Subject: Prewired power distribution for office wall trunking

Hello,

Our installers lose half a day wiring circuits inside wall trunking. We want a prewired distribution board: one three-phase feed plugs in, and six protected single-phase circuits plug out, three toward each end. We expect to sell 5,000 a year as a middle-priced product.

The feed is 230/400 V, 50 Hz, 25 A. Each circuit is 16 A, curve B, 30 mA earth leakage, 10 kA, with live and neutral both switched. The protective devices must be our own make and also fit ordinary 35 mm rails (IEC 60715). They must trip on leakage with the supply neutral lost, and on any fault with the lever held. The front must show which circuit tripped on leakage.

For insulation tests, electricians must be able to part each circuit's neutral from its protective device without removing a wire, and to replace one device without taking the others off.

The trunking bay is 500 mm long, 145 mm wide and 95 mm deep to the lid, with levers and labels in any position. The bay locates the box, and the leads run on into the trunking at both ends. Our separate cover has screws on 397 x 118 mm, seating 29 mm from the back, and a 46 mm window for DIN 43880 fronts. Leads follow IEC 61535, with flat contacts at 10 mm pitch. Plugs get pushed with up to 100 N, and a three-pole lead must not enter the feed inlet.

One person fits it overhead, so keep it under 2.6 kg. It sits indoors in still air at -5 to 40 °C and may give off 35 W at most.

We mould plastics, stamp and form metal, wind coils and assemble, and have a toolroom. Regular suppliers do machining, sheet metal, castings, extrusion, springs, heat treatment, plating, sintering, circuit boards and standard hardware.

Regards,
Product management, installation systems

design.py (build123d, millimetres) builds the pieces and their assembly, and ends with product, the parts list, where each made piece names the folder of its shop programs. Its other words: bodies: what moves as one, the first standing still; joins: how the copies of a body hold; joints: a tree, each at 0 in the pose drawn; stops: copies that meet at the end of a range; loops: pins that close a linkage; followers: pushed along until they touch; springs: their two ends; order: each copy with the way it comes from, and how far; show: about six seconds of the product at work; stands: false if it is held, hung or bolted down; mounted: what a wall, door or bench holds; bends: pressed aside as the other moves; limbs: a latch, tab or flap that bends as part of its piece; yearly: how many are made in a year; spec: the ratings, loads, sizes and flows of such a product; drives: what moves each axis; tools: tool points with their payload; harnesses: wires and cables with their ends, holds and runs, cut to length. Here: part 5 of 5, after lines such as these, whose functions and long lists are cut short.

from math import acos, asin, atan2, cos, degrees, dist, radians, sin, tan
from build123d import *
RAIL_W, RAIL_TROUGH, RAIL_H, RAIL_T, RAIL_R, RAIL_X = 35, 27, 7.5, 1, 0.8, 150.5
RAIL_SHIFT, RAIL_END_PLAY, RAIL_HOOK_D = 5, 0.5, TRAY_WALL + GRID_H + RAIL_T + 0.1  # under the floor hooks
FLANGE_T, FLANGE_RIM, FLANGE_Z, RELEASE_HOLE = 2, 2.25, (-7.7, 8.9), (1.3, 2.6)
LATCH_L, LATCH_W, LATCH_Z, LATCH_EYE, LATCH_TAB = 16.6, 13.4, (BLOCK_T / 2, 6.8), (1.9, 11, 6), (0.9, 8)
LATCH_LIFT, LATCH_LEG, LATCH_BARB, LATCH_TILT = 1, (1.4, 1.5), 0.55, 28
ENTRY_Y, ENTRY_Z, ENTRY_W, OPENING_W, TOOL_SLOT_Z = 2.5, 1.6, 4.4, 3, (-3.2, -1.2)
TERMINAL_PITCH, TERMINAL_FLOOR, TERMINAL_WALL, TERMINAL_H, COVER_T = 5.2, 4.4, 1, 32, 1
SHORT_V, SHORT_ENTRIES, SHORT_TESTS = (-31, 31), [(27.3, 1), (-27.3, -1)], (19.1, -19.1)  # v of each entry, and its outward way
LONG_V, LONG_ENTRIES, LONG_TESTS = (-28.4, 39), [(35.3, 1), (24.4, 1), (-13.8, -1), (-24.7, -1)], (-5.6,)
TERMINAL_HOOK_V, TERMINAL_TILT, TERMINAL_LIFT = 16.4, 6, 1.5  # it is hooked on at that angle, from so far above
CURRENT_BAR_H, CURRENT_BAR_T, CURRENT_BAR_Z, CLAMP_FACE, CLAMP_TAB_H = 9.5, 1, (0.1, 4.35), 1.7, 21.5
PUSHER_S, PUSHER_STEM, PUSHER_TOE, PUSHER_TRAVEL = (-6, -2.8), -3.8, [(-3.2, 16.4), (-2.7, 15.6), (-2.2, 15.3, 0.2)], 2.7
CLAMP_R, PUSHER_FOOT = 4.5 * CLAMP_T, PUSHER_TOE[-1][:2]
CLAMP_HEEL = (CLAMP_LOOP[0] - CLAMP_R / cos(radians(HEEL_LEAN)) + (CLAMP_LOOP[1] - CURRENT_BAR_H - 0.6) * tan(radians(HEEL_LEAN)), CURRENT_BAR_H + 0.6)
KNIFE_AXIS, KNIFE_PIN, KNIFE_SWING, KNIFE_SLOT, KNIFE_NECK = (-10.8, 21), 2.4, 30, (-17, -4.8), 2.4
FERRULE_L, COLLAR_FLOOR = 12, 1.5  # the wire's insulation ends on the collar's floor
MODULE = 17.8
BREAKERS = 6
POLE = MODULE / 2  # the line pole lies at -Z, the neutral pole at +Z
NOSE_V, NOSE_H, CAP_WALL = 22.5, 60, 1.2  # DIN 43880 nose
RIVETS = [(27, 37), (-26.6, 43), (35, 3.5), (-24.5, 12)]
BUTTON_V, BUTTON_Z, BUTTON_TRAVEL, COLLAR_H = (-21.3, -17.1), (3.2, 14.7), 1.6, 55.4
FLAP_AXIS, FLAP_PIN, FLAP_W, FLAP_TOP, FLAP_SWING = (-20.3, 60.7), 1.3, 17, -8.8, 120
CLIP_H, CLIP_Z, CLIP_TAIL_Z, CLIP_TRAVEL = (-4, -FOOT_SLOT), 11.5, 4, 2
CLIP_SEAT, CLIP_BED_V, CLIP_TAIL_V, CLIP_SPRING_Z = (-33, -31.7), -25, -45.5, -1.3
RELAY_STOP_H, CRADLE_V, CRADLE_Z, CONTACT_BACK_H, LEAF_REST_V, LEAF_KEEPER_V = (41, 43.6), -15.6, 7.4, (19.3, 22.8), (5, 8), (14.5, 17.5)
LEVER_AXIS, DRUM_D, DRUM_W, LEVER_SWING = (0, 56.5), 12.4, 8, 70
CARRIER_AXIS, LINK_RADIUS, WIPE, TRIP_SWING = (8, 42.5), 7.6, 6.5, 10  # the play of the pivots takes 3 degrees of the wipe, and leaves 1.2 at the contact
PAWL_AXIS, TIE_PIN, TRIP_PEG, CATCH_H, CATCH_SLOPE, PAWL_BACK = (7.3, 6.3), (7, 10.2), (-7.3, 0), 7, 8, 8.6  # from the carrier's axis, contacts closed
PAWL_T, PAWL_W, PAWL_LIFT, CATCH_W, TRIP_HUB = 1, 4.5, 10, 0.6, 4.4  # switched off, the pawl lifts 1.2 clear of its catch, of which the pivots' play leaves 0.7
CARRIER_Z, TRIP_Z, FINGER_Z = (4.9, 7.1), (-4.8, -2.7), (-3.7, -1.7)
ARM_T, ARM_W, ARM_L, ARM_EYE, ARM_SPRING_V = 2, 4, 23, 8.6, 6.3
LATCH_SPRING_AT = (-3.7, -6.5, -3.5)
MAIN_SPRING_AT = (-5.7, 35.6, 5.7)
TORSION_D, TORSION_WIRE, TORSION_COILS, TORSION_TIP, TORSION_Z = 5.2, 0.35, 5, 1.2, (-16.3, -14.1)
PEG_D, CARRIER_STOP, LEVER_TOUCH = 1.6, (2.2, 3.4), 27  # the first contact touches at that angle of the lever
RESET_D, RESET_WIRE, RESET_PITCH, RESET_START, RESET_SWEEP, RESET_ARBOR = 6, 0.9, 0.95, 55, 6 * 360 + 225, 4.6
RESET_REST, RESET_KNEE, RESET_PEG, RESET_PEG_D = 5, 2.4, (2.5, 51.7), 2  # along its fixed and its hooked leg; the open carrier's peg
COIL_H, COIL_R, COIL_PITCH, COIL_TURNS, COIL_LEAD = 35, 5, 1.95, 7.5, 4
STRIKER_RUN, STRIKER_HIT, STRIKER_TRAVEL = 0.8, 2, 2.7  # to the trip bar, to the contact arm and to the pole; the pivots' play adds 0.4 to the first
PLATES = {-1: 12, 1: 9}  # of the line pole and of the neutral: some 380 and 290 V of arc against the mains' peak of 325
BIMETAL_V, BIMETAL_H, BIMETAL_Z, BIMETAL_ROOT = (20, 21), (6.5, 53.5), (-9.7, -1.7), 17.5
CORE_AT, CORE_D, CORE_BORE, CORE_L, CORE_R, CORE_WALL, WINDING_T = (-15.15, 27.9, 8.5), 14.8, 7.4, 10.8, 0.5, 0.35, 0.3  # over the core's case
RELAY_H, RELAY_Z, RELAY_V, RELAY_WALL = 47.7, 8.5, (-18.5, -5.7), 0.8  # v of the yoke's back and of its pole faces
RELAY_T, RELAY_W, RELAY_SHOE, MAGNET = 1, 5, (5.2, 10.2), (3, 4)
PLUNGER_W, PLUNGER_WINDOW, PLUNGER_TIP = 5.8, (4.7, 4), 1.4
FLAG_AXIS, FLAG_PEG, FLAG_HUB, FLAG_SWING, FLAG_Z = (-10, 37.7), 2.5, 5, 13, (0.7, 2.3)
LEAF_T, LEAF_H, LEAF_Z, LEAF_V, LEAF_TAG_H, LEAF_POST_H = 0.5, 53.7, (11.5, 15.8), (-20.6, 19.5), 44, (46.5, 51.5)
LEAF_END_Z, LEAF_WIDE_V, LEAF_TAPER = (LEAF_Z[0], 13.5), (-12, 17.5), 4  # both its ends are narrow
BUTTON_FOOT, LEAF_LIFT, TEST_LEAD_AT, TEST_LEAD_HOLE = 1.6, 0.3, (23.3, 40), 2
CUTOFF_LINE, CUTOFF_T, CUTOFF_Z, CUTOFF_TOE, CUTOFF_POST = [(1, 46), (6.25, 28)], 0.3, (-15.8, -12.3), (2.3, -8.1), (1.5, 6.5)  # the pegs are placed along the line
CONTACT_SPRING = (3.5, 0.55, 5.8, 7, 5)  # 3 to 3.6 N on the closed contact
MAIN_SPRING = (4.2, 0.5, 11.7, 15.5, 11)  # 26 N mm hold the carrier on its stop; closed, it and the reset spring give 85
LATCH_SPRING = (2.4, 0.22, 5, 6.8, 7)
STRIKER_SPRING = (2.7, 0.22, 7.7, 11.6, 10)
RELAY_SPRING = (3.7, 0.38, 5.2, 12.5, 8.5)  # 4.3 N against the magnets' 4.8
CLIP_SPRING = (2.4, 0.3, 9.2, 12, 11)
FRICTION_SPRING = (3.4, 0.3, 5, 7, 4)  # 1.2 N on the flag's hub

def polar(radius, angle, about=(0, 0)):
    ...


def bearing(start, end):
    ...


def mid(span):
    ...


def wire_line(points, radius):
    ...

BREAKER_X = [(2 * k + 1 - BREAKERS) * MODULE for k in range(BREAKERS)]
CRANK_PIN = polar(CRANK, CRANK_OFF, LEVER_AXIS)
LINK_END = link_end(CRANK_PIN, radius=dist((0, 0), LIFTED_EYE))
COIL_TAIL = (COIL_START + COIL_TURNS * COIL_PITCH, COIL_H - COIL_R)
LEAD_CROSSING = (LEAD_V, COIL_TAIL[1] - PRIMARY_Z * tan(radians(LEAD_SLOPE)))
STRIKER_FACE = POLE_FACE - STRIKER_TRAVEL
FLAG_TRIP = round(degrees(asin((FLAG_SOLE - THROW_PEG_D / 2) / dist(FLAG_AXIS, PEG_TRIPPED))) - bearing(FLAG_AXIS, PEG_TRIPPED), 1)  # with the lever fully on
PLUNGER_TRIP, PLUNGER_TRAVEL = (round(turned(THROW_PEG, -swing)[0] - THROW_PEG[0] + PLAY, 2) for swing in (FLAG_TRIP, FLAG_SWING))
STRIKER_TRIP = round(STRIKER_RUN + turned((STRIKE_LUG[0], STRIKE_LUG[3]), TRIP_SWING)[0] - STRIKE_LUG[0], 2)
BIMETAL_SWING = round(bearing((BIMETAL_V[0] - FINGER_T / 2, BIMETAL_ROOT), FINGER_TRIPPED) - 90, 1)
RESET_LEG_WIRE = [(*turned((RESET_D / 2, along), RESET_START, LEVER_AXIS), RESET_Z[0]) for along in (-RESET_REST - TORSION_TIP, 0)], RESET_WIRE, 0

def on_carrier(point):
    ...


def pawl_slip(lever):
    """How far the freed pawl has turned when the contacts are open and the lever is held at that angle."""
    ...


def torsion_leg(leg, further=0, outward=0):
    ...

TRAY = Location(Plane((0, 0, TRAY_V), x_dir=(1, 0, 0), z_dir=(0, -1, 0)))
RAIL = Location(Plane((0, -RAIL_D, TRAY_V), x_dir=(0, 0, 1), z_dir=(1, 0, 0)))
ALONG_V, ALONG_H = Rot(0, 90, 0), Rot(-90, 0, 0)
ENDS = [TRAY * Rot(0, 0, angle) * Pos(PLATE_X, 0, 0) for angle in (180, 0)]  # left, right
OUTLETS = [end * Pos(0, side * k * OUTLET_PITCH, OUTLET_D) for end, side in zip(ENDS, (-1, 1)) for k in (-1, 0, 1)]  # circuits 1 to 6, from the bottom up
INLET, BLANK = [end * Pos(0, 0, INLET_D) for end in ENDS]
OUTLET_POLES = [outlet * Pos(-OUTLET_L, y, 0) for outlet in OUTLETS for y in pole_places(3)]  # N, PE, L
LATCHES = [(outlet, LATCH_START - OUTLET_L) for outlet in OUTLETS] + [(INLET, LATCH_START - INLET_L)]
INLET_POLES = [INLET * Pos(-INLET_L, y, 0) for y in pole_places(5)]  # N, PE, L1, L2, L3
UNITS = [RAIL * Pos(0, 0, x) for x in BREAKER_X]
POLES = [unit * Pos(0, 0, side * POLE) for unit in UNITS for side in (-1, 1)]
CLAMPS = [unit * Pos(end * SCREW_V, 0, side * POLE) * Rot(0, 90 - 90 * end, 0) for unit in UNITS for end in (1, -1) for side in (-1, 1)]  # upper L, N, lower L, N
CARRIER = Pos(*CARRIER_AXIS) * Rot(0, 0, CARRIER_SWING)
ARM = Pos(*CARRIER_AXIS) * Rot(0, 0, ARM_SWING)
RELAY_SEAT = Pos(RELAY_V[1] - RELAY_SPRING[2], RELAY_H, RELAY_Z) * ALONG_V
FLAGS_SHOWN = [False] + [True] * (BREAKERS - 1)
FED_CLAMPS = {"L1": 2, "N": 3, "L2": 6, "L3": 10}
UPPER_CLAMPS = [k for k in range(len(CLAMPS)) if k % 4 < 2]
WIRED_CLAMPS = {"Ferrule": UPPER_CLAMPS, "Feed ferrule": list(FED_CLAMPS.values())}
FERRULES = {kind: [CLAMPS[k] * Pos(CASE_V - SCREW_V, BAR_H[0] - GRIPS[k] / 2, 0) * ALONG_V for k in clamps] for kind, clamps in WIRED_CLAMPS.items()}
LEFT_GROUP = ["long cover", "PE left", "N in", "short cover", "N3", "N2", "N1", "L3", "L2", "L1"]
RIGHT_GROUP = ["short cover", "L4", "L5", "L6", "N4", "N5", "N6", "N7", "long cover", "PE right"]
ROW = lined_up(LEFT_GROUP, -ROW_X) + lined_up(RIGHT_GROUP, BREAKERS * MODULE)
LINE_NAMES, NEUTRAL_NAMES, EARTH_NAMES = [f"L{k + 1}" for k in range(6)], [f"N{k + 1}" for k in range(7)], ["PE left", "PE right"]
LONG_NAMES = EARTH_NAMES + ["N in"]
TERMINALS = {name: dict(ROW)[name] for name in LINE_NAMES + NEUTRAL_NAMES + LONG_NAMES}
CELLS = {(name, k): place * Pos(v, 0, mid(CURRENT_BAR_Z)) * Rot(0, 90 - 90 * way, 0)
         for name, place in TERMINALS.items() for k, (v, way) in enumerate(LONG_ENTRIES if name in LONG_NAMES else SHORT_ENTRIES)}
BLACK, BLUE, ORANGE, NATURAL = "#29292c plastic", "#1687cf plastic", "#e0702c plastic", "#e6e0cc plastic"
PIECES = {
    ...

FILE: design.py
    "Relay magnet": {"bought": f"AlNiCo 5 rod magnet {MAGNET[0]} x {MAGNET[1]}, ends ground", "material": "AlNiCo 5 magnet", "finish": "steel", "grams": 0.2},
    "Line braid": {"bought": "flat copper braid 4 x 0.8, 17 long", "material": "copper braid", "finish": "copper", "grams": 0.55, "flexible": True},
    "Neutral braid": {"bought": "flat copper braid 4 x 0.8, 29 long", "material": "copper braid", "finish": "copper", "grams": 0.95, "flexible": True},
    "Runner braid": {"bought": "flat copper braid 4 x 0.8, 14 long", "material": "copper braid", "finish": "copper", "grams": 0.4, "flexible": True},
    "Line sleeve": {"bought": "varnished glass braid sleeving, class H, 4 kV, 1.8 x 0.4, 39 long", "material": "glass fabric", "finish": "white fabric", "grams": 0.16, "flexible": True},
    "Neutral sleeve": {"bought": "varnished glass braid sleeving, class H, 4 kV, 1.8 x 0.4, 18 long", "material": "glass fabric", "finish": "white fabric", "grams": 0.08, "flexible": True},
    "Core cup": {"bought": "half of a protective case for a ring core of 14 x 8.2 x 10", "material": "PA66", "finish": NATURAL, "grams": 0.19},
    "Coil pin": {"bought": "tinned square solder post 0.5 x 0.5 x 5", "material": "brass", "finish": "tin", "grams": 0.012},
    "Test resistor": {"bought": "axial pulse resistor 3k3 1 W", "material": "ceramic", "finish": "#c9b38a paint", "grams": 0.25},
}

# ---------------------------------------------------------------- Joins, joints and order of assembly

RIGHT, LEFT, UP, DOWN, FRONT, BACK = [1, 0, 0], [-1, 0, 0], [0, 0, 1], [0, 0, -1], [0, -1, 0], [0, 1, 0]
bodies = {"frame": ["Tray-1"]}
joins, joints, stops, loops, followers, springs, bends, limbs, order = ([] for _ in range(9))


def point(frame, *at):
    return [round(c, 3) for c in (frame * Pos(*at)).position]


def way(frame, *along):
    return [round(c, 5) for c in (frame * Pos(*along)).position - frame.position]


def put(names, side=None, travel=40, **more):
    return {"put": names if isinstance(names, list) else [names], **({"from": side, "travel": travel} if side else {}), **more}


def group(name, *steps):
    order.append({"group": name, "steps": list(steps)})
    return "@" + name


def moving(name, parts, kind, at, axis, span, on="frame", ends=(), **more):
    """A body with its joint, and the pairs that meet at the ends of its range."""
    bodies[name] = parts
    joints.append({"name": name, "type": kind, "on": on, "moves": name, "at": at, "axis": axis, **({"range": list(span)} if span else {}), **more})
    stops.extend({"joint": name, "at": end, "between": pair} for end, pair in zip(span or (), ends) if pair)


def spring(name, frame, sizes, seat, pressed):
    springs.append({"copy": name, "from": [seat, point(frame, 0, 0, 0)], "to": [pressed, point(frame, 0, 0, sizes[2])]})

def breaker_motion(k):
    unit, n = UNITS[k], k + 1
    lever, carrier, pawl, trip, flag = f"lever {n}", f"carrier {n}", f"pawl {n}", f"trip bar {n}", f"flag {n}"
    shown = FLAG_SWING * FLAGS_SHOWN[k]
    heel = [f"Paddle-{n}", f"Front cap-{n}"]
    moving(lever, [f"Toggle-{n}", f"Paddle-{n}", f"Paddle pin-{n}"], "hinge", point(unit, *LEVER_AXIS, -POLE), LEFT, (0, LEVER_SWING), ends=[heel, heel], after={pawl: 0})
    moving(f"link {n}", [f"Link-{n}"], "hinge", point(unit, *CRANK_PIN, -7), LEFT, None, on=lever)
    moving(carrier, [f"Line carrier-{n}", f"Neutral carrier-{n}", f"Carrier pin-{n}", f"Tie pin-{n}"], "hinge", point(unit, *CARRIER_AXIS, -13), LEFT, None)
    # Trip free: once the trip bar has turned, the pawl gives way and the contacts open under a lever that is held on
    moving(pawl, [f"Pawl-{n}"], "hinge", point(unit, *on_carrier(PAWL_AXIS), TRIP_Z[0] + PAWL_T / 2), RIGHT, (0, pawl_slip(LEVER_SWING)), on=carrier,
           after={lever: LEVER_SWING, trip: TRIP_SWING}, ends=[[f"Pawl-{n}", f"Line carrier-{n}"]] * 2)
    loops.append({"between": [f"link {n}", pawl], "at": point(unit, *LINK_END, TRIP_Z[0] + PAWL_T / 2), "axis": RIGHT})
    moving(trip, [f"Trip bar-{n}"], "hinge", point(unit, *CARRIER_AXIS, mid(TRIP_Z)), RIGHT, (0, TRIP_SWING), on=carrier, ends=[[f"Trip bar-{n}", f"Line carrier-{n}"]] * 2)
    spring(f"Main spring-{n}", unit * Pos(*MAIN_SPRING_AT) * ALONG_V, MAIN_SPRING, "frame", carrier)
    spring(f"Latch spring-{n}", unit * CARRIER * Pos(*LATCH_SPRING_AT) * ALONG_V, LATCH_SPRING, trip, carrier)
    springs.append({"copy": f"Lever spring-{n}", "from": ["frame", point(unit, *torsion_leg(1), TORSION_Z[0] + TORSION_WIRE / 2)],
                    "to": [lever, point(unit, *torsion_leg(0), TORSION_Z[1] - TORSION_WIRE / 2)]})
    springs.append({"copy": f"Reset spring-{n}", "from": ["frame", point(unit, *RESET_LEG_WIRE[0][0])],
                    "to": [carrier, point(unit, *polar(RESET_WIRE + RESET_PEG_D / 2, 45, RESET_PEG), RELAY_Z)]})
    for p, pole in enumerate(("Line", "Neutral"), 2 * k + 1):
        arm = f"{pole.lower()} contact {n}"
        moving(arm, [f"Contact arm-{p}"], "hinge", point(POLES[p - 1], *CARRIER_AXIS, 0), RIGHT, (0, 2 * WIPE), on=carrier)
        followers.append({"joint": arm, "between": [f"Contact arm-{p}", f"Contact tip-{p}"], "toward": -1})
        spring(f"Contact spring-{p}", POLES[p - 1] * ARM * Pos(ARM_SPRING_V, ARM_W / 2) * ALONG_H, CONTACT_SPRING, arm, carrier)
        bends.append([f"{pole} braid-{n}", f"Contact arm-{p}"])
    axis = unit * Pos(0, COIL_H, -POLE) * ALONG_V
    moving(f"striker {n}", [f"Striker-{n}", f"Striker pin-{n}"], "slide", point(axis, 0, 0, -17), UP, (0, STRIKER_TRAVEL),
           ends=[[f"Striker-{n}", f"Coil tube-{n}"], [f"Striker-{n}", f"Pole core-{n}"]])
    spring(f"Striker spring-{n}", axis * Pos(0, 0, STRIKER_FACE), STRIKER_SPRING, f"striker {n}", "frame")
    # Heat bows the bimetal all along above its brazed foot, and only the braid's end goes with it
    moving(f"bimetal {n}", [f"Bimetal-{n}", f"Line braid-{n}"], "hinge", point(unit, mid(BIMETAL_V), BIMETAL_ROOT, mid(BIMETAL_Z)), RIGHT, (0, BIMETAL_SWING),
           ends=[None, [f"Bimetal-{n}", f"Trip bar-{n}"]], after={lever: LEVER_SWING, pawl: PAWL_LIFT, trip: TRIP_SWING}, flexes=f"Bimetal-{n}", holds_by="load")
    moving(flag, [f"Flag-{n}"], "hinge", point(unit, *FLAG_AXIS, mid(FLAG_Z)), LEFT, (-shown, FLAG_SWING - shown), holds_by=[f"Friction spring-{n}", f"Flag-{n}"])
    spring(f"Friction spring-{n}", unit * Pos(*FLAG_AXIS, FLAG_Z[1]), FRICTION_SPRING, flag, "frame")
    if shown:
        followers.append({"joint": flag, "between": [f"Flag-{n}", f"Trip bar-{n}"], "pushed": True})
    moving(f"relay {n}", [f"Relay plunger-{n}", f"Relay armature-{n}"], "slide", point(unit, mid((RELAY_V[1], PLUNGER_TIP)), RELAY_H, RELAY_Z), UP, (0, PLUNGER_TRAVEL),
           after={lever: LEVER_TOUCH, pawl: PAWL_LIFT, trip: TRIP_SWING, flag: FLAG_SWING - shown}, ends=[[f"Relay armature-{n}", f"Relay yoke-{n}"], [f"Relay armature-{n}", f"Flag-{n}"]])
    spring(f"Relay spring-{n}", unit * RELAY_SEAT, RELAY_SPRING, "frame", f"relay {n}")
    bends.append([f"Cutoff leaf-{n}", f"Contact arm-{2 * k + 1}"])
    moving(f"test button {n}", [f"Test button-{n}"], "slide", point(unit, mid(BUTTON_V), NOSE_H - 2, mid(BUTTON_Z)), BACK, (0, BUTTON_TRAVEL),
           ends=[[f"Test button-{n}", f"Front cap-{n}"], [f"Test button-{n}", f"Partition-{n}"]])
    springs.append({"copy": f"Test leaf-{n}", "from": ["frame", point(unit, LEAF_REST_V[0], LEAF_H, mid(LEAF_Z))], "to": [f"test button {n}", point(unit, mid(BUTTON_V), LEAF_H, mid(BUTTON_Z))]})
    knuckle = [f"Label flap-{n}", f"Front cap-{n}"]
    moving(f"label flap {n}", knuckle[:1], "hinge", point(unit, *FLAP_AXIS, -POLE), RIGHT, (0, FLAP_SWING), holds_by=knuckle, ends=[knuckle, knuckle])
    moving(f"rail clip {n}", [f"Rail clip-{n}"], "slide", point(unit, CLIP_SEAT[1], mid(CLIP_H), 0), DOWN, (0, CLIP_TRAVEL), ends=[[f"Rail clip-{n}", f"Line shell-{n}"]] * 2)
    spring(f"Clip spring-{n}", unit * Pos(CLIP_SEAT[1], mid(CLIP_H), CLIP_SPRING_Z) * ALONG_V, CLIP_SPRING, "frame", f"rail clip {n}")


def breaker_build(k):
    """The current paths are resistance welded on the bench; the partition is slid between their poles, and takes them into the shell."""
    n, line, neutral = k + 1, 2 * k + 1, 2 * k + 2
    upper_l, upper_n, lower_l, lower_n = range(4 * k + 1, 4 * k + 5)
    pins, rivets = [f"Carrier pin-{n}", f"Tie pin-{n}"], [f"Case rivet-{len(RIVETS) * k + i + 1}" for i in range(len(RIVETS))]
    plates, magnets, coil_pins, cups = ([f"{name}-{count * k + i + 1}" for i in range(count)]
                                        for name, count in (("Arc plate", sum(PLATES.values())), ("Relay magnet", 2), ("Coil pin", 2), ("Core cup", 2)))

    def clamp(c):
        joins.append([f"Terminal jaw-{c}", f"Terminal bar-{c}", "weld"])
        return group(f"clamp {c}", put(f"Terminal bar-{c}"), put(f"Cage-{c}", BACK, 25), put(f"Terminal jaw-{c}", way(CLAMPS[c - 1], 1, 0, 0), 15), put(f"Terminal screw-{c}", FRONT, 25))

    def chute(p, cheek, stack):
        cheeks = [f"{cheek}-{line}", f"{cheek}-{neutral}"]
        joins.extend([plate, side, "press"] for plate in stack for side in cheeks)
        return group(f"arc chute {p}", put(cheeks[0]), put(stack, RIGHT), put(cheeks[1], RIGHT))

    for chain in ([f"Terminal bar-{lower_l}", f"Trip coil-{n}"], [f"Terminal bar-{lower_n}", f"Neutral primary-{n}", f"Fixed contact-{neutral}"],
                  [f"Neutral braid-{n}", f"Terminal bar-{upper_n}", f"Runner braid-{neutral}"], [f"Terminal bar-{upper_l}", f"Runner braid-{line}"],
                  [f"Relay yoke-{n}", f"Relay pole plate-{n}"]):
        joins.extend([a, b, "weld"] for a, b in zip(chain, chain[1:]))
    # Only the resistor and the board are soft soldered; copper on steel, the bimetal and the silver tips are resistance brazed
    for chain in ([f"Trip coil-{n}", f"Yoke-{n}", f"Fixed contact-{line}", f"Contact tip-{line}"], [f"Fixed contact-{neutral}", f"Contact tip-{neutral}"],
                  [f"Runner braid-{line}", f"Arc runner-{line}", f"Bimetal-{n}", f"Line braid-{n}"], [f"Runner braid-{neutral}", f"Arc runner-{neutral}"],
                  [f"Bimetal frame-{n}", f"Arc runner-{line}"], [f"Test resistor-{n}", f"Neutral primary-{n}"], [coil_pins[0], f"Trip board-{n}", coil_pins[1]]):
        joins.extend([a, b, "solder"] for a, b in zip(chain, chain[1:]))
    joins.extend([[pins[1], f"{pole} carrier-{n}", "press"] for pole in ("Line", "Neutral")] + [[pin, f"Relay bobbin-{n}", "press"] for pin in coil_pins]
                 + [[part, f"Relay pole plate-{n}", "glue"] for part in magnets])
    joins.extend([[f"Pole core-{n}", f"Yoke-{n}", "stake"], [f"Pole core-{n}", f"Coil tube-{n}", "press"], [f"Window pane-{n}", f"Front cap-{n}", "glue"],
                  [f"Paddle pin-{n}", f"Paddle-{n}", "press"], [f"Paddle pin-{n}", f"Toggle-{n}", "press"], [f"Front cap-{n}", f"Line shell-{n}", "snap"],
                  [f"Striker pin-{n}", f"Striker-{n}", "press"], [f"Relay armature-{n}", f"Relay plunger-{n}", "glue"], [f"Cutoff leaf-{n}", f"Line shell-{n}", "press"],
                  [f"Bimetal frame-{n}", f"Line shell-{n}", "press"]])
    # The windings are wound tight and varnished, and the sleeves are stretched over their wires
    joins.extend([[f"Relay coil-{n}", f"Relay bobbin-{n}", "glue"], *[[f"Secondary winding-{n}", part, "glue"] for part in [*cups, f"Line sleeve-{n}"]],
                  [f"Line sleeve-{n}", f"Trip coil-{n}", "press"], [f"Neutral sleeve-{n}", f"Neutral primary-{n}", "press"]])
    chutes = [chute(line, "Chute cheek", plates[:PLATES[-1]]), chute(neutral, "Neutral chute cheek", plates[PLATES[-1]:])]
    setting = group(f"setting frame {n}", put(f"Bimetal frame-{n}"), put(f"Setting screw-{n}", UP))
    thermal = group(f"thermal release {n}", put(clamp(upper_l)), put(f"Runner braid-{line}", DOWN), put(f"Arc runner-{line}", DOWN), put(f"Bimetal-{n}", FRONT),
                    put(f"Line braid-{n}", RIGHT), put(f"Contact arm-{line}", RIGHT), put(setting, LEFT))
    tube = group(f"striker tube {n}", put(f"Coil tube-{n}"), put(f"Striker-{n}", UP), put(f"Striker spring-{n}", UP))
    tipped = [group(f"tipped contact {p}", put(f"Fixed contact-{p}"), put(f"Contact tip-{p}", UP)) for p in (line, neutral)]
    core = group(f"wound core {n}", put(cups[0]), put(f"Ring core-{n}", UP), put(cups[1], UP), put(f"Secondary winding-{n}", in_place="wound"))
    feed = group(f"neutral feed {n}", put(clamp(lower_n)), put(f"Neutral primary-{n}", UP), put(f"Neutral sleeve-{n}", along=f"Neutral primary-{n}"))
    bobbin = group(f"wound bobbin {n}", put(f"Relay bobbin-{n}"), put(coil_pins, RIGHT), put(f"Relay coil-{n}", in_place="wound"))
    magnet = group(f"magnet system {n}", put(f"Relay pole plate-{n}"), put(bobbin, DOWN), put(f"Relay yoke-{n}", FRONT), put(magnets, UP))
    plunger = group(f"relay slide {n}", put(f"Relay plunger-{n}"), put(f"Relay armature-{n}", DOWN))
    relay = group(f"trip relay {n}", put(f"Relay case-{n}"), put(magnet, RIGHT), put(f"Trip board-{n}", RIGHT), put(f"Relay spring-{n}", UP), put(plunger, UP))
    partition = group(f"relay side {n}", put(f"Partition-{n}"), put(f"Flag-{n}", RIGHT), put(relay, RIGHT))
    yoke = group(f"contact yoke {n}", put(f"Yoke-{n}"), put(tipped[0], BACK))
    slant = bearing(LEAD_CROSSING, COIL_TAIL)
    chassis = group(f"current paths {n}", put(f"Trip coil-{n}"), put(core, along=f"Trip coil-{n}"), put(f"Line sleeve-{n}", along=f"Trip coil-{n}"), put(yoke, LEFT),
                    put(f"Pole core-{n}", DOWN), put(tube, DOWN), put(f"Striker pin-{n}", UP), put(clamp(lower_l), DOWN), put(feed, DOWN), put(tipped[1], UP),
                    put(partition, way(RAIL, *polar(1, slant + 90), 0), 50), put(f"Partition slide-{n}", way(RAIL, *polar(1, slant - 90), 0)), put(f"Test resistor-{n}", RIGHT))
    outgoing = group(f"neutral contact set {n}", put(clamp(upper_n)), put(f"Runner braid-{neutral}", DOWN), put(f"Arc runner-{neutral}", DOWN), put(f"Neutral braid-{n}", DOWN),
                     put(f"Contact arm-{neutral}", RIGHT))
    pinned = group(f"pinned carrier {n}", put(f"Line carrier-{n}"), put(pins, RIGHT))
    stack = [f"Lever pin-{n}", f"Cutoff leaf-{n}", thermal, chutes[0], f"Contact spring-{line}", pinned, f"Lever spring-{n}", f"Toggle-{n}", f"Pawl-{n}", f"Trip bar-{n}",
             f"Latch spring-{n}", f"Link-{n}", f"Clip spring-{n}", f"Rail clip-{n}", chassis, f"Friction spring-{n}", chutes[1], f"Neutral carrier-{n}", f"Main spring-{n}", f"Reset spring-{n}",
             outgoing, f"Contact spring-{neutral}", f"Test leaf-{n}"]
    return group(f"breaker {n}", put(f"Line shell-{n}"), *[put(part, RIGHT) for part in stack],
                 put(f"Test button-{n}", RIGHT), put(f"Front cap-{n}", FRONT), put(f"Neutral shell-{n}", RIGHT), put(rivets, LEFT), put(f"Window pane-{n}", FRONT),
                 put(f"Label flap-{n}", FRONT, turn={"at": point(UNITS[k], *FLAP_AXIS, -POLE), "axis": RIGHT, "angle": 90}),
                 put(f"Paddle-{n}", way(RAIL, *polar(1, 90 + LEVER_SWING / 2), 0), 15), put(f"Paddle pin-{n}", LEFT))


def terminal_build(name):
    """Hooks the springs onto their bars, and loads one terminal from its open side."""
    place, cells = TERMINALS[name], [n for n, cell in enumerate(CELLS, 1) if cell[0] == name]
    body, bars = terminal_parts(name)
    marker, loose = f"Marker-{list(TERMINALS).index(name) + 1}", [[f"Pusher-{n}" for n in cells]]
    if name in LINE_NAMES:
        metal = [put(bars[0])]
        loose.append(f"Filler-{name[1]}")
        joins.append([loose[-1], body, "press"])
    elif name in NEUTRAL_NAMES:
        knife = [f"Disconnect lever-{name[1]}", f"Disconnect contact-{name[1]}"]
        moving(f"disconnect {name[1]}", knife, "hinge", point(place, *KNIFE_AXIS, mid(CURRENT_BAR_Z)), LEFT, (0, KNIFE_SWING), ends=[[knife[0], body]] * 2, holds_by=[knife[1], bars[1]])
        joins.append([*knife, "overmould"])
        metal = [put(knife[1]), put(knife[0], FRONT), put(bars[0], UP), put(bars[1], DOWN)]
    else:
        foot = [f"Earth foot-{EARTH_NAMES.index(name) + 1}"] if name in EARTH_NAMES else []
        joins.extend([[other, bars[0], "weld"] for other in [bars[1], *foot]] + [[part, "Rail-1", "snap"] for part in foot])
        metal = [put(bars[0]), put(bars[1], FRONT), *[put(part, BACK) for part in foot]]
    for n, cell in zip(cells, [place for key, place in CELLS.items() if key[0] == name]):
        moving(f"pusher {n}", [f"Pusher-{n}"], "slide", point(cell, mid(PUSHER_S), TERMINAL_H - 3, 0), BACK, (0, PUSHER_TRAVEL), ends=[[f"Pusher-{n}", body]] * 2)
        springs.append({"copy": f"Clamp spring-{n}", "from": ["frame", point(cell, *CLAMP_HEEL, 0)], "to": [f"pusher {n}", point(cell, *PUSHER_FOOT, 0)]})
    joins.extend([[marker, body, "snap"], [body, "Rail-1", "snap"]])
    insert = group(f"contact set {name}", *metal, put([f"Clamp spring-{n}" for n in cells], FRONT, 20))
    steps = [put(part, LEFT, 12) for part in [insert, *loose]]
    before = [item for item, _ in ROW[:[item for item, _ in ROW].index(name)]]
    if "cover" in before[-1]:
        cover = f"{before[-1].capitalize()}-{before.count(before[-1])}"
        joins.append([cover, body, "press"])
        steps.append(put(cover, LEFT, 12))
    return group(f"terminal {name}", put(body), *steps, put(marker, FRONT, 12))


def hooked_on(name):
    """A terminal is hung over the rail's upper lip and swung down; a claw of an earth foot then spreads by 0.5 at most."""
    swing = {"at": point(TERMINALS[name], RAIL_W / 2, -RAIL_T, 0), "axis": LEFT, "angle": TERMINAL_TILT}
    return put(terminal_build(name), path=[[0, 0, TERMINAL_LIFT], [0, -80, 0]], turn=swing)


def terminal_parts(name):
    """A terminal's body, and the bar under each of its entries."""
    if name in LINE_NAMES:
        return f"Line terminal body-{name[1]}", [f"Through bar-{name[1]}"] * 2
    if name in NEUTRAL_NAMES:
        return f"Neutral terminal body-{name[1]}", [f"Upper fork bar-{name[1]}", f"Lower fork bar-{name[1]}"]
    n = LONG_NAMES.index(name) + 1
    return f"Earth terminal body-{n}" if name in EARTH_NAMES else "Feed terminal body-1", [f"{bar} bar-{n}" for bar in ("Outer", "Inner", "Inner", "Outer")]


def connector_build(kind, n, place, contacts, first_spring, latch, plate):
    body, back, inward = f"{kind} body-{n}", f"{kind} back-{n}", way(place, -1, 0, 0)
    joins.extend([[back, body, "snap"], [latch, body, "snap"], [body, plate, "snap"]])
    poles = []
    for p, contact in enumerate(contacts, first_spring):
        joins.append([f"Connector spring-{p}", contact, "snap"])
        poles.append(group(f"connector pole {p}", put(contact), put(f"Connector spring-{p}", BACK, 15)))
    return group(f"{kind.lower()} {n}", put(body), *[put(pole, inward) for pole in poles], put(back, inward),
                 put(latch, way(place * Rot(0, LATCH_TILT, 0), -1, 0, 0), turn={"at": point(place, FLANGE_T / 2, 0, LATCH_Z[0]), "axis": way(place, 0, 1, 0), "angle": LATCH_TILT}))


def latch_motion(n, place, x):
    """The tongue lifts until it meets the roof of the flange's slot."""
    body = f"Outlet body-{n}" if n <= len(OUTLETS) else "Inlet body-1"
    root = LATCH_EYE[0] + 0.5
    lift = round(degrees(atan2(LATCH_LIFT, FLANGE_T - x - root)), 1)
    limbs.append({"name": f"latch {n}", "of": f"Plug latch-{n}", "box": [[root, -LATCH_W, 0], [LATCH_L + 1, LATCH_W, FLANGE_Z[1]]],
                  "at": point(place, x + root, 0, mid(LATCH_Z)), "axis": way(place, 0, -1, 0), "range": [0, lift]})
    stops.append({"joint": f"latch {n}", "at": lift, "between": [f"latch {n}", body]})


def end_build(e):
    plate, outward = f"End plate-{e + 1}", way(ENDS[e], 1, 0, 0)
    parts = [connector_build("Outlet", k + 1, OUTLETS[k], [f"Socket contact-{3 * k + i + 1}" for i in range(3)], 3 * k + 1, f"Plug latch-{k + 1}", plate) for k in range(3 * e, 3 * e + 3)]
    parts.append("Blanking plug-1" if e else connector_build("Inlet", 1, INLET, INLET_CONTACTS, len(OUTLET_POLES) + 1, f"Plug latch-{len(OUTLETS) + 1}", plate))
    joins.append([plate, "Tray-1", "snap"])
    return group(f"end {e + 1}", put(plate), *[put(part, outward, 50) for part in parts])


def comb_build():
    bars = [f"Comb bar {phase}-1" for phase in ("N", "L1", "L2", "L3")]
    joins.extend([cap, "Comb profile-1", "glue"] for cap in ("Comb cap-1", "Comb cap-2"))
    return group("comb", put("Comb profile-1"), *[put(bar, UP) for bar in bars], put("Comb cap-1", RIGHT), put("Comb cap-2", LEFT))


INLET_CONTACTS = ["Inlet contact-1", "Inlet earth contact-1", "Inlet contact-2", "Inlet contact-3", "Inlet contact-4"]
for index in range(BREAKERS):
    breaker_motion(index)
for index, latch_place in enumerate(LATCHES, 1):
    latch_motion(index, *latch_place)
joins += [["Rail-1", "Tray-1", "snap"], ["Blanking plug-1", "End plate-2", "snap"]]
row = group("breaker row", put("Rail-1"), *[put(breaker_build(k), RIGHT if BREAKER_X[k] > 0 else LEFT, round(RAIL_X + 2 * MODULE - abs(BREAKER_X[k])))
                                            for k in sorted(range(BREAKERS), key=lambda k: abs(BREAKER_X[k]))])
fitting = [put("Tray-1"), put(row, path=[[-RAIL_SHIFT, 0, 0], [0, -60, 0]]),
           *[hooked_on(name) for name in RIGHT_GROUP + LEFT_GROUP[::-1] if name in TERMINALS],
           put(comb_build(), DOWN), *[put(end_build(e), FRONT, 60) for e in range(len(ENDS))],
           *[put([f"{kind} tube-{n}", f"{kind} collar-{n}"], way(place, 0, 0, 1), 30) for kind, places in FERRULES.items() for n, place in enumerate(places, 1)]]
order += fitting

# ---------------------------------------------------------------- Wiring
# Supply: 230/400 V 50 Hz, 25 A, from the five-pole inlet, in 4 mm2: L1, L2, L3 and N to lower cages and on through the comb; PE to the left earth terminal and
# through the rail to the right one. Circuits 1 to 6 (L1, L2, L3, L1, L2, L3): 230 V, 16 A, in 2.5 mm2 from the upper cages through the rail terminals to the outlets.
# In each breaker the core's secondary feeds the relay through the trip board, which has no other supply; the test lead joins the two test leaves.

PHASE_COLOURS = ("brown", "black", "grey")
WIRE_SEAT, WIRE_LEAD, FUNNEL_LEAD, WIRE_BEND, WIRE_TURN, WIRE_STEP = 2.3, 3.5, 6.5, 9.6, 60, 3
# The points (x, v, d) through which the fitter leads each wire
BREAKER_TO_TERMINAL = {
    "L1": [(-99.5, 55.5, 29), (-108, 59, 38), (-113, 44.5, 48)],
    "N1": [(-87, 58.5, 26), (-102, 60.5, 28), (-120, 55.5, 42.5), (-124.5, 45.5, 48)],
    "L2": [(-65, 55, 24), (-79.5, 58, 13), (-114.5, 55, 35.5), (-116.5, 40.5, 49)],
    "N2": [(-46.5, 53.5, 25), (-52, 57, 21), (-57.5, 56, 16.5), (-97.5, 54.5, 13.5), (-129, 45, 48)],
    "L3": [(-29.5, 55.5, 24), (-52, 55.5, 12.5), (-90.5, 51.5, 4.5), (-113, 52, 12.5), (-121, 45.5, 45.5), (-120.5, 39.5, 49)],
    "N3": [(-11, 54, 25.5), (-27.5, 60, 18), (-38, 58, 13.5), (-46, 58, 11), (-80, 56.5, 4.5), (-134.5, 49.5, 41.5), (-136, 40, 49)],
    "L4": [(11, 54, 25), (31.5, 57, 14), (77.5, 52, 9.5), (88.5, 52, 13), (104.5, 47.5, 28), (108.5, 46.5, 43.5), (109.5, 39, 49)],
    "N4": [(30.5, 56.5, 23), (43.5, 57.5, 14), (77, 56, 8), (117, 51.5, 15), (128, 45.5, 45.5), (127.5, 39.5, 49)],
    "L5": [(46.5, 53.5, 26), (73, 58, 16), (86, 58.5, 12.5), (114, 55, 15), (117, 40, 49)],
    "N5": [(64, 53, 25.5), (81.5, 59, 21.5), (120.5, 57, 20), (130.5, 51.5, 27), (137.5, 44, 45.5), (135.5, 38, 49)],
    "L6": [(82.5, 54, 26.5), (100.5, 58.5, 30.5), (121.5, 46.5, 47.5)],
    "N6": [(102, 57.5, 27), (131, 55, 32), (145, 46, 43), (142.5, 37.5, 49)],
}
TERMINAL_TO_OUTLET = {
    "L1": [(-111, -40, 49), (-115, -51, 39.5), (-133, -50.5, 17), (-164.5, -48, 11.5)],
    "N1": [(-127, -40.5, 49), (-141.5, -49.5, 22.5), (-170.5, -33.5, 17)],
    "L2": [(-118.5, -44.5, 48), (-131.5, -60, 36.5), (-158, -42.5, 22.5), (-166, -22.5, 18.5)],
    "N2": [(-131.5, -40, 49), (-141, -54, 35.5), (-168.5, -31, 28.5), (-171.5, -4.5, 22), (-177.5, 10.5, 19)],
    "L3": [(-124.5, -46, 48), (-150.5, -57.5, 37.5), (-163.5, -46, 28), (-167.5, -17, 22), (-166.5, 14.5, 17.5), (-175.5, 28.5, 18)],
    "N3": [(-139.5, -41, 49), (-144.5, -46.5, 46.5), (-169, -29.5, 36.5), (-171.5, -1, 27), (-172.5, 27, 25), (-176, 48, 19)],
    "L4": [(111, -39.5, 49), (112.5, -46, 45), (118, -49.5, 35.5), (161, -36.5, 15)],
    "N4": [(128, -39, 49), (128.5, -46.5, 44), (125, -52.5, 32.5), (127.5, -57.5, 23), (170.5, -49.5, 16.5)],
    "L5": [(120.5, -44.5, 48), (128.5, -52.5, 42), (152.5, -41, 25.5), (172.5, -0.5, 16.5), (177, 5.5, 18)],
    "N5": [(134.5, -39.5, 49), (137, -45.5, 46), (152, -58, 37.5), (157.5, -59, 32)],
    "L6": [(126.5, -47, 48.5), (137, -54, 48), (168.5, -30.5, 28.5), (172, -16.5, 25.5), (172, 24.5, 26.5), (176, 44, 20)],
    "N6": [(142.5, -44, 49), (153, -53.5, 48), (162.5, -51.5, 43), (168, -32.5, 33.5), (168, -4.5, 25)],
}
EARTH_TO_OUTLET = [  # terminal, entry, route
    ("PE left", 3, [(-145, -36, 49), (-144, -42.5, 45), (-143, -45.5, 37), (-148.5, -48.5, 24)]),
    ("PE left", 2, [(-152, -27.5, 48.5), (-158, -36.5, 36.5), (-167, -8.5, 16.5)]),
    ("PE left", 1, [(-153.5, 14.5, 49), (-157.5, 10, 45.5), (-166.5, 18.5, 25.5)]),
    ("PE right", 3, [(145.5, -36, 49), (144, -42, 45.5), (141.5, -46, 31.5), (150, -46.5, 18), (172.5, -40, 17)]),
    ("PE right", 2, [(150.5, -25.5, 49), (153, -34, 42), (166.5, -20.5, 20)]),
    ("PE right", 1, [(150, 36.5, 49), (153, 45, 41.5), (170.5, 40, 18.5)]),
]
FEED = {
    "N": [(-177, 16.5, 39.5), (-162, 2.5, 39), (-157.5, -23, 35), (-175.5, -38.5, 30.5), (-179, -47.5, 24.5), (-173, -52, 9.5), (-146, -50.5, 5.5), (-114.5, -49.5, 11), (-93.5, -58.5, 17), (-82.5, -54.5, 24.5)],
    "PE": [(-178.5, 10.5, 42.5), (-174, 26.5, 43.5), (-164.5, 49.5, 36), (-157.5, 53, 42), (-151, 46, 49)],
    "L1": [(-172, -1, 45), (-159, -12, 48.5), (-163.5, -38.5, 44), (-184.5, -56, 45), (-189.5, -60, 34.5), (-179, -56.5, 18), (-148, -56, 17.5), (-134, -54.5, 28), (-104, -58.5, 28)],
    "L2": [(-165.5, -17.5, 45), (-166.5, -53.5, 44), (-167, -58.5, 34.5), (-153.5, -52, 17), (-129, -55, 16.5), (-94, -49, 15.5), (-71, -58.5, 21), (-65, -55, 24.5)],
    "L3": [(-177, -26, 42.5), (-173.5, -39.5, 42.5), (-175.5, -48, 32.5), (-162.5, -44.5, 13.5), (-110.5, -47, 6), (-79, -50, 6.5), (-52, -50.5, 14), (-38, -58.5, 20.5), (-30, -55.5, 24.5)],
}
# Free length, and points (v, h, z) in a breaker
CORE_PADS, CORE_TAP, CORE_LEAD = (-17.6, 39.2), 330, (13, (-15.6, 39.3, 7.2))
TEST_LEAD = (53, (3, 49.6, -13.2), (9, 49.2, -13.5), (17, 44.5, -13.7), (22.5, 40.5, -12), (*TEST_LEAD_AT, -5), (*TEST_LEAD_AT, 2), (22, 39.8, 8), (20, 40.3, 11.7))


def cage_end(clamp):
    kind = "Ferrule" if clamp in UPPER_CLAMPS else "Feed ferrule"
    n = WIRED_CLAMPS[kind].index(clamp)
    return {"on": f"Terminal jaw-{clamp + 1}", "drawn": f"{kind} collar-{n + 1}", "by": "ferrule", "at": point(FERRULES[kind][n], 0, 0, COLLAR_FLOOR), "out": way(FERRULES[kind][n], 0, 0, 1)}


def terminal_end(name, entry):
    v = (LONG_ENTRIES if name in LONG_NAMES else SHORT_ENTRIES)[entry][0]
    return {"on": terminal_parts(name)[1][entry], "by": "spring", "at": point(TERMINALS[name], v, CLAMP_TAB_H + 1.5, TERMINAL_PITCH / 2), "out": FRONT}


def connector_end(name, pole, side):
    return {"on": name, "by": "spring", "at": point(pole, 1.5, side * ENTRY_Y, ENTRY_Z), "out": way(pole, -1, 0, 0)}


def wire_lead(clamp, toward):
    """A wire leaves its clamp straight; out of a terminal's funnel it is bent over at once, to stay under the cover."""
    seat, out = Vector(clamp["at"]), Vector(clamp["out"])
    if clamp["out"] != FRONT:
        return Wire(Line(seat + out * WIRE_SEAT, seat + out * WIRE_LEAD).edges())
    corner = seat + out * (FUNNEL_LEAD + WIRE_BEND * tan(radians(WIRE_TURN / 2)))
    rise, run = polar(WIRE_BEND * tan(radians(WIRE_TURN / 2)), WIRE_TURN)
    side = Vector(toward.X - seat.X, 0, toward.Z - seat.Z).normalized()
    return wire_line([seat + out * WIRE_SEAT, corner, corner + out * rise + side * run], WIRE_BEND)


def single_wire(name, net, start, end, kind, amps, route):
    """It is dressed in one curve, under the hooks and close over the terminals."""
    route = [Vector(point(TRAY, *p)) for p in route]
    first, last = wire_lead(start, route[0]), wire_lead(end, route[-1])
    middle = Spline(first @ 1, *route, last @ 1, tangents=[first % 1, -(last % 1)], tangent_scalars=(1, 1))
    curve = Wire([*first.edges(), *middle.edges(), *reversed(last.edges())])
    steps = round(curve.length / WIRE_STEP)
    run = {"via": ["a", round(curve.length), *[point(Location(), *(curve @ (k / steps))) for k in range(1, steps)], "b"], "dressed": True}
    return {"name": name, "ends": {"a": start, "b": end}, "runs": [run], "wires": [[net, "a.1", "b.1", kind, amps]]}


def feed_wires():
    for (net, route), contact_name, pole, colour in zip(FEED.items(), INLET_CONTACTS, INLET_POLES, ("blue", "green-yellow", *PHASE_COLOURS)):
        end = terminal_end("PE left", 0) if net == "PE" else cage_end(FED_CLAMPS[net])
        yield single_wire(f"Feed {net}", net, connector_end(contact_name, pole, 1), end, f"4 mm2 flex {colour}", 0 if net == "PE" else FEED_AMPS, route)


def circuit_wires(k):
    for name, clamp, pole, colour in ((f"L{k + 1}", 4 * k, 3 * k + 2, PHASE_COLOURS[k % 3]), (f"N{k + 1}", 4 * k + 1, 3 * k, "blue")):
        net, kind, outlet = f"{name[0]}_OUT{k + 1}", f"2.5 mm2 flex {colour}", connector_end(f"Socket contact-{pole + 1}", OUTLET_POLES[pole], -1)
        yield single_wire(f"Breaker {name}", net, cage_end(clamp), terminal_end(name, 0), kind, CIRCUIT_AMPS, BREAKER_TO_TERMINAL[name])
        yield single_wire(f"Outlet {name}", net, terminal_end(name, 1), outlet, kind, CIRCUIT_AMPS, TERMINAL_TO_OUTLET[name])
    name, entry, route = EARTH_TO_OUTLET[k]
    yield single_wire(f"Outlet PE{k + 1}", "PE", terminal_end(name, entry), connector_end(f"Socket contact-{3 * k + 2}", OUTLET_POLES[3 * k + 1], -1), "2.5 mm2 flex green-yellow", 0, route)


def core_lead(k):
    """The secondary's two tails are spliced to leads, which are taped down under its varnish."""
    unit, n, (length, *route) = UNITS[k], k + 1, CORE_LEAD
    tap = {"on": f"Secondary winding-{n}", "by": "solder", "at": point(unit, CORE_AT[0], *polar(CORE_D / 2 + WINDING_T, CORE_TAP, CORE_AT[1:])), "out": FRONT, "row": UP, "pitch": 3}
    return {"name": f"Core lead {n}", "after": f"Main spring-{n}", "ends": {"board": {"board": f"Trip board-{n}", "ref": "J1"}, "tap": tap},
            "runs": [{"via": ["board", length, *[point(unit, *p) for p in route], "tap"], "dressed": True}],
            "wires": [[net, f"board.{pin}", f"tap.{pin}", f"AWG28 PTFE 600 V {colour}", 0.001] for pin, (net, colour) in enumerate([("SENSE", "white"), ("RETURN", "black")], 1)]}


def test_lead(k):
    """From the cut-off leaf, through the partition, to the test leaf."""
    unit, n, (length, *route) = UNITS[k], k + 1, TEST_LEAD
    ends = {"tap": {"on": f"Cutoff leaf-{n}", "by": "solder", "at": point(unit, *CUTOFF_LINE[0], CUTOFF_Z[1] - 1), "out": FRONT},
            "leaf": {"on": f"Test leaf-{n}", "by": "solder", "at": point(unit, LEAF_V[1], LEAF_TAG_H, mid(LEAF_END_Z)), "out": BACK}}
    return {"name": f"Test lead {n}", "after": f"Test leaf-{n}", "ends": ends, "runs": [{"via": ["tap", length, *[point(unit, *p) for p in route], "leaf"], "dressed": True}],
            "wires": [[f"TEST{n}", "tap.1", "leaf.1", "AWG28 PTFE 600 V brown", 0.07]]}


FEED_AMPS, CIRCUIT_AMPS = 25, 16
LEVERS = [f"lever {k + 1}" for k in range(BREAKERS)]
DISCONNECTS = [f"disconnect {name[1]}" for name in NEUTRAL_NAMES]


def latched(count):
    """The pawls of so many breakers lie on their catches."""
    return {f"pawl {k + 1}": PAWL_LIFT * (k < count) for k in range(BREAKERS)}


def tripping(n, thrown, settled):
    """A release turns the trip bar; the pawl slips, the contacts open, and the lever follows."""
    lever, pawl, trip = f"lever {n}", f"pawl {n}", f"trip bar {n}"
    return [{"move": {f"{name} {n}": travel for name, travel in thrown.items()} | {trip: TRIP_SWING}, "seconds": 0.2},
            {"move": {f"{name} {n}": travel for name, travel in settled.items()} | {lever: LEVER_SWING, pawl: pawl_slip(LEVER_SWING)}, "seconds": 0.2},
            *[{"move": {lever: angle, pawl: pawl_slip(angle)}, "seconds": 0.06, "steady": True} for angle in range(LEVER_SWING - 14, -1, -14)],
            {"move": {f"test button {n}": 0, trip: 0}, "seconds": 0.3}]

product = {
    "name": "Prewired plug-in distribution box with six RCBOs",
    "yearly": 5000,
    "pieces": PIECES, "bodies": bodies, "joins": joins, "joints": joints, "stops": stops, "loops": loops, "followers": followers,
    "springs": springs, "bends": bends, "limbs": limbs, "order": order,
    "drives": [], "tools": [],  # everything is worked by hand
    "harnesses": [*feed_wires(), *[wire for k in range(BREAKERS) for wire in [*circuit_wires(k), core_lead(k), test_lead(k)]]],
    "show": [*[{"move": {**{lever: LEVER_SWING for lever in LEVERS[:n]}, **latched(n)}, "seconds": 0.4} for n in range(2, BREAKERS + 1, 2)],
             {"move": {"test button 1": BUTTON_TRAVEL}, "seconds": 0.3},
             *tripping(1, {"relay": PLUNGER_TRIP, "flag": FLAG_TRIP}, {"relay": 0, "flag": FLAG_SWING}),
             *tripping(2, {"striker": STRIKER_TRIP}, {"striker": 0}),
             *tripping(3, {"bimetal": BIMETAL_SWING}, {"bimetal": 0}),
             {"move": {**{lever: 0 for lever in LEVERS}, **latched(0)}, "seconds": 0.4},
             {"move": {**{name: KNIFE_SWING for name in DISCONNECTS}, "label flap 1": FLAP_SWING}, "seconds": 0.7},
             {"move": {**{name: 0 for name in DISCONNECTS}, "label flap 1": 0}, "seconds": 0.6}],
    "stands": False, "mounted": ["Tray-1"],
    "spec": {"size": [450, 80, 130], "grams": 2130, "volts": 400, "amps": FEED_AMPS, "hz": 50, "ka": 10, "bil_kv": 4, "watts_lost": 31.2, "cooling": "AN", "ip": "IP20",
             "mates": [["Rail-1", "DIN rail"], ["Rail clip-3", "DIN foot"], ["Line terminal body-1", "DIN foot"], ["Earth terminal body-1", "DIN foot"], ["Comb bar N-1", "comb fork"]],
             "swap": {"pull": FRONT, "grip": "Front cap-1", "release": "rail clip 1", "live": False, "tools": True}},
}
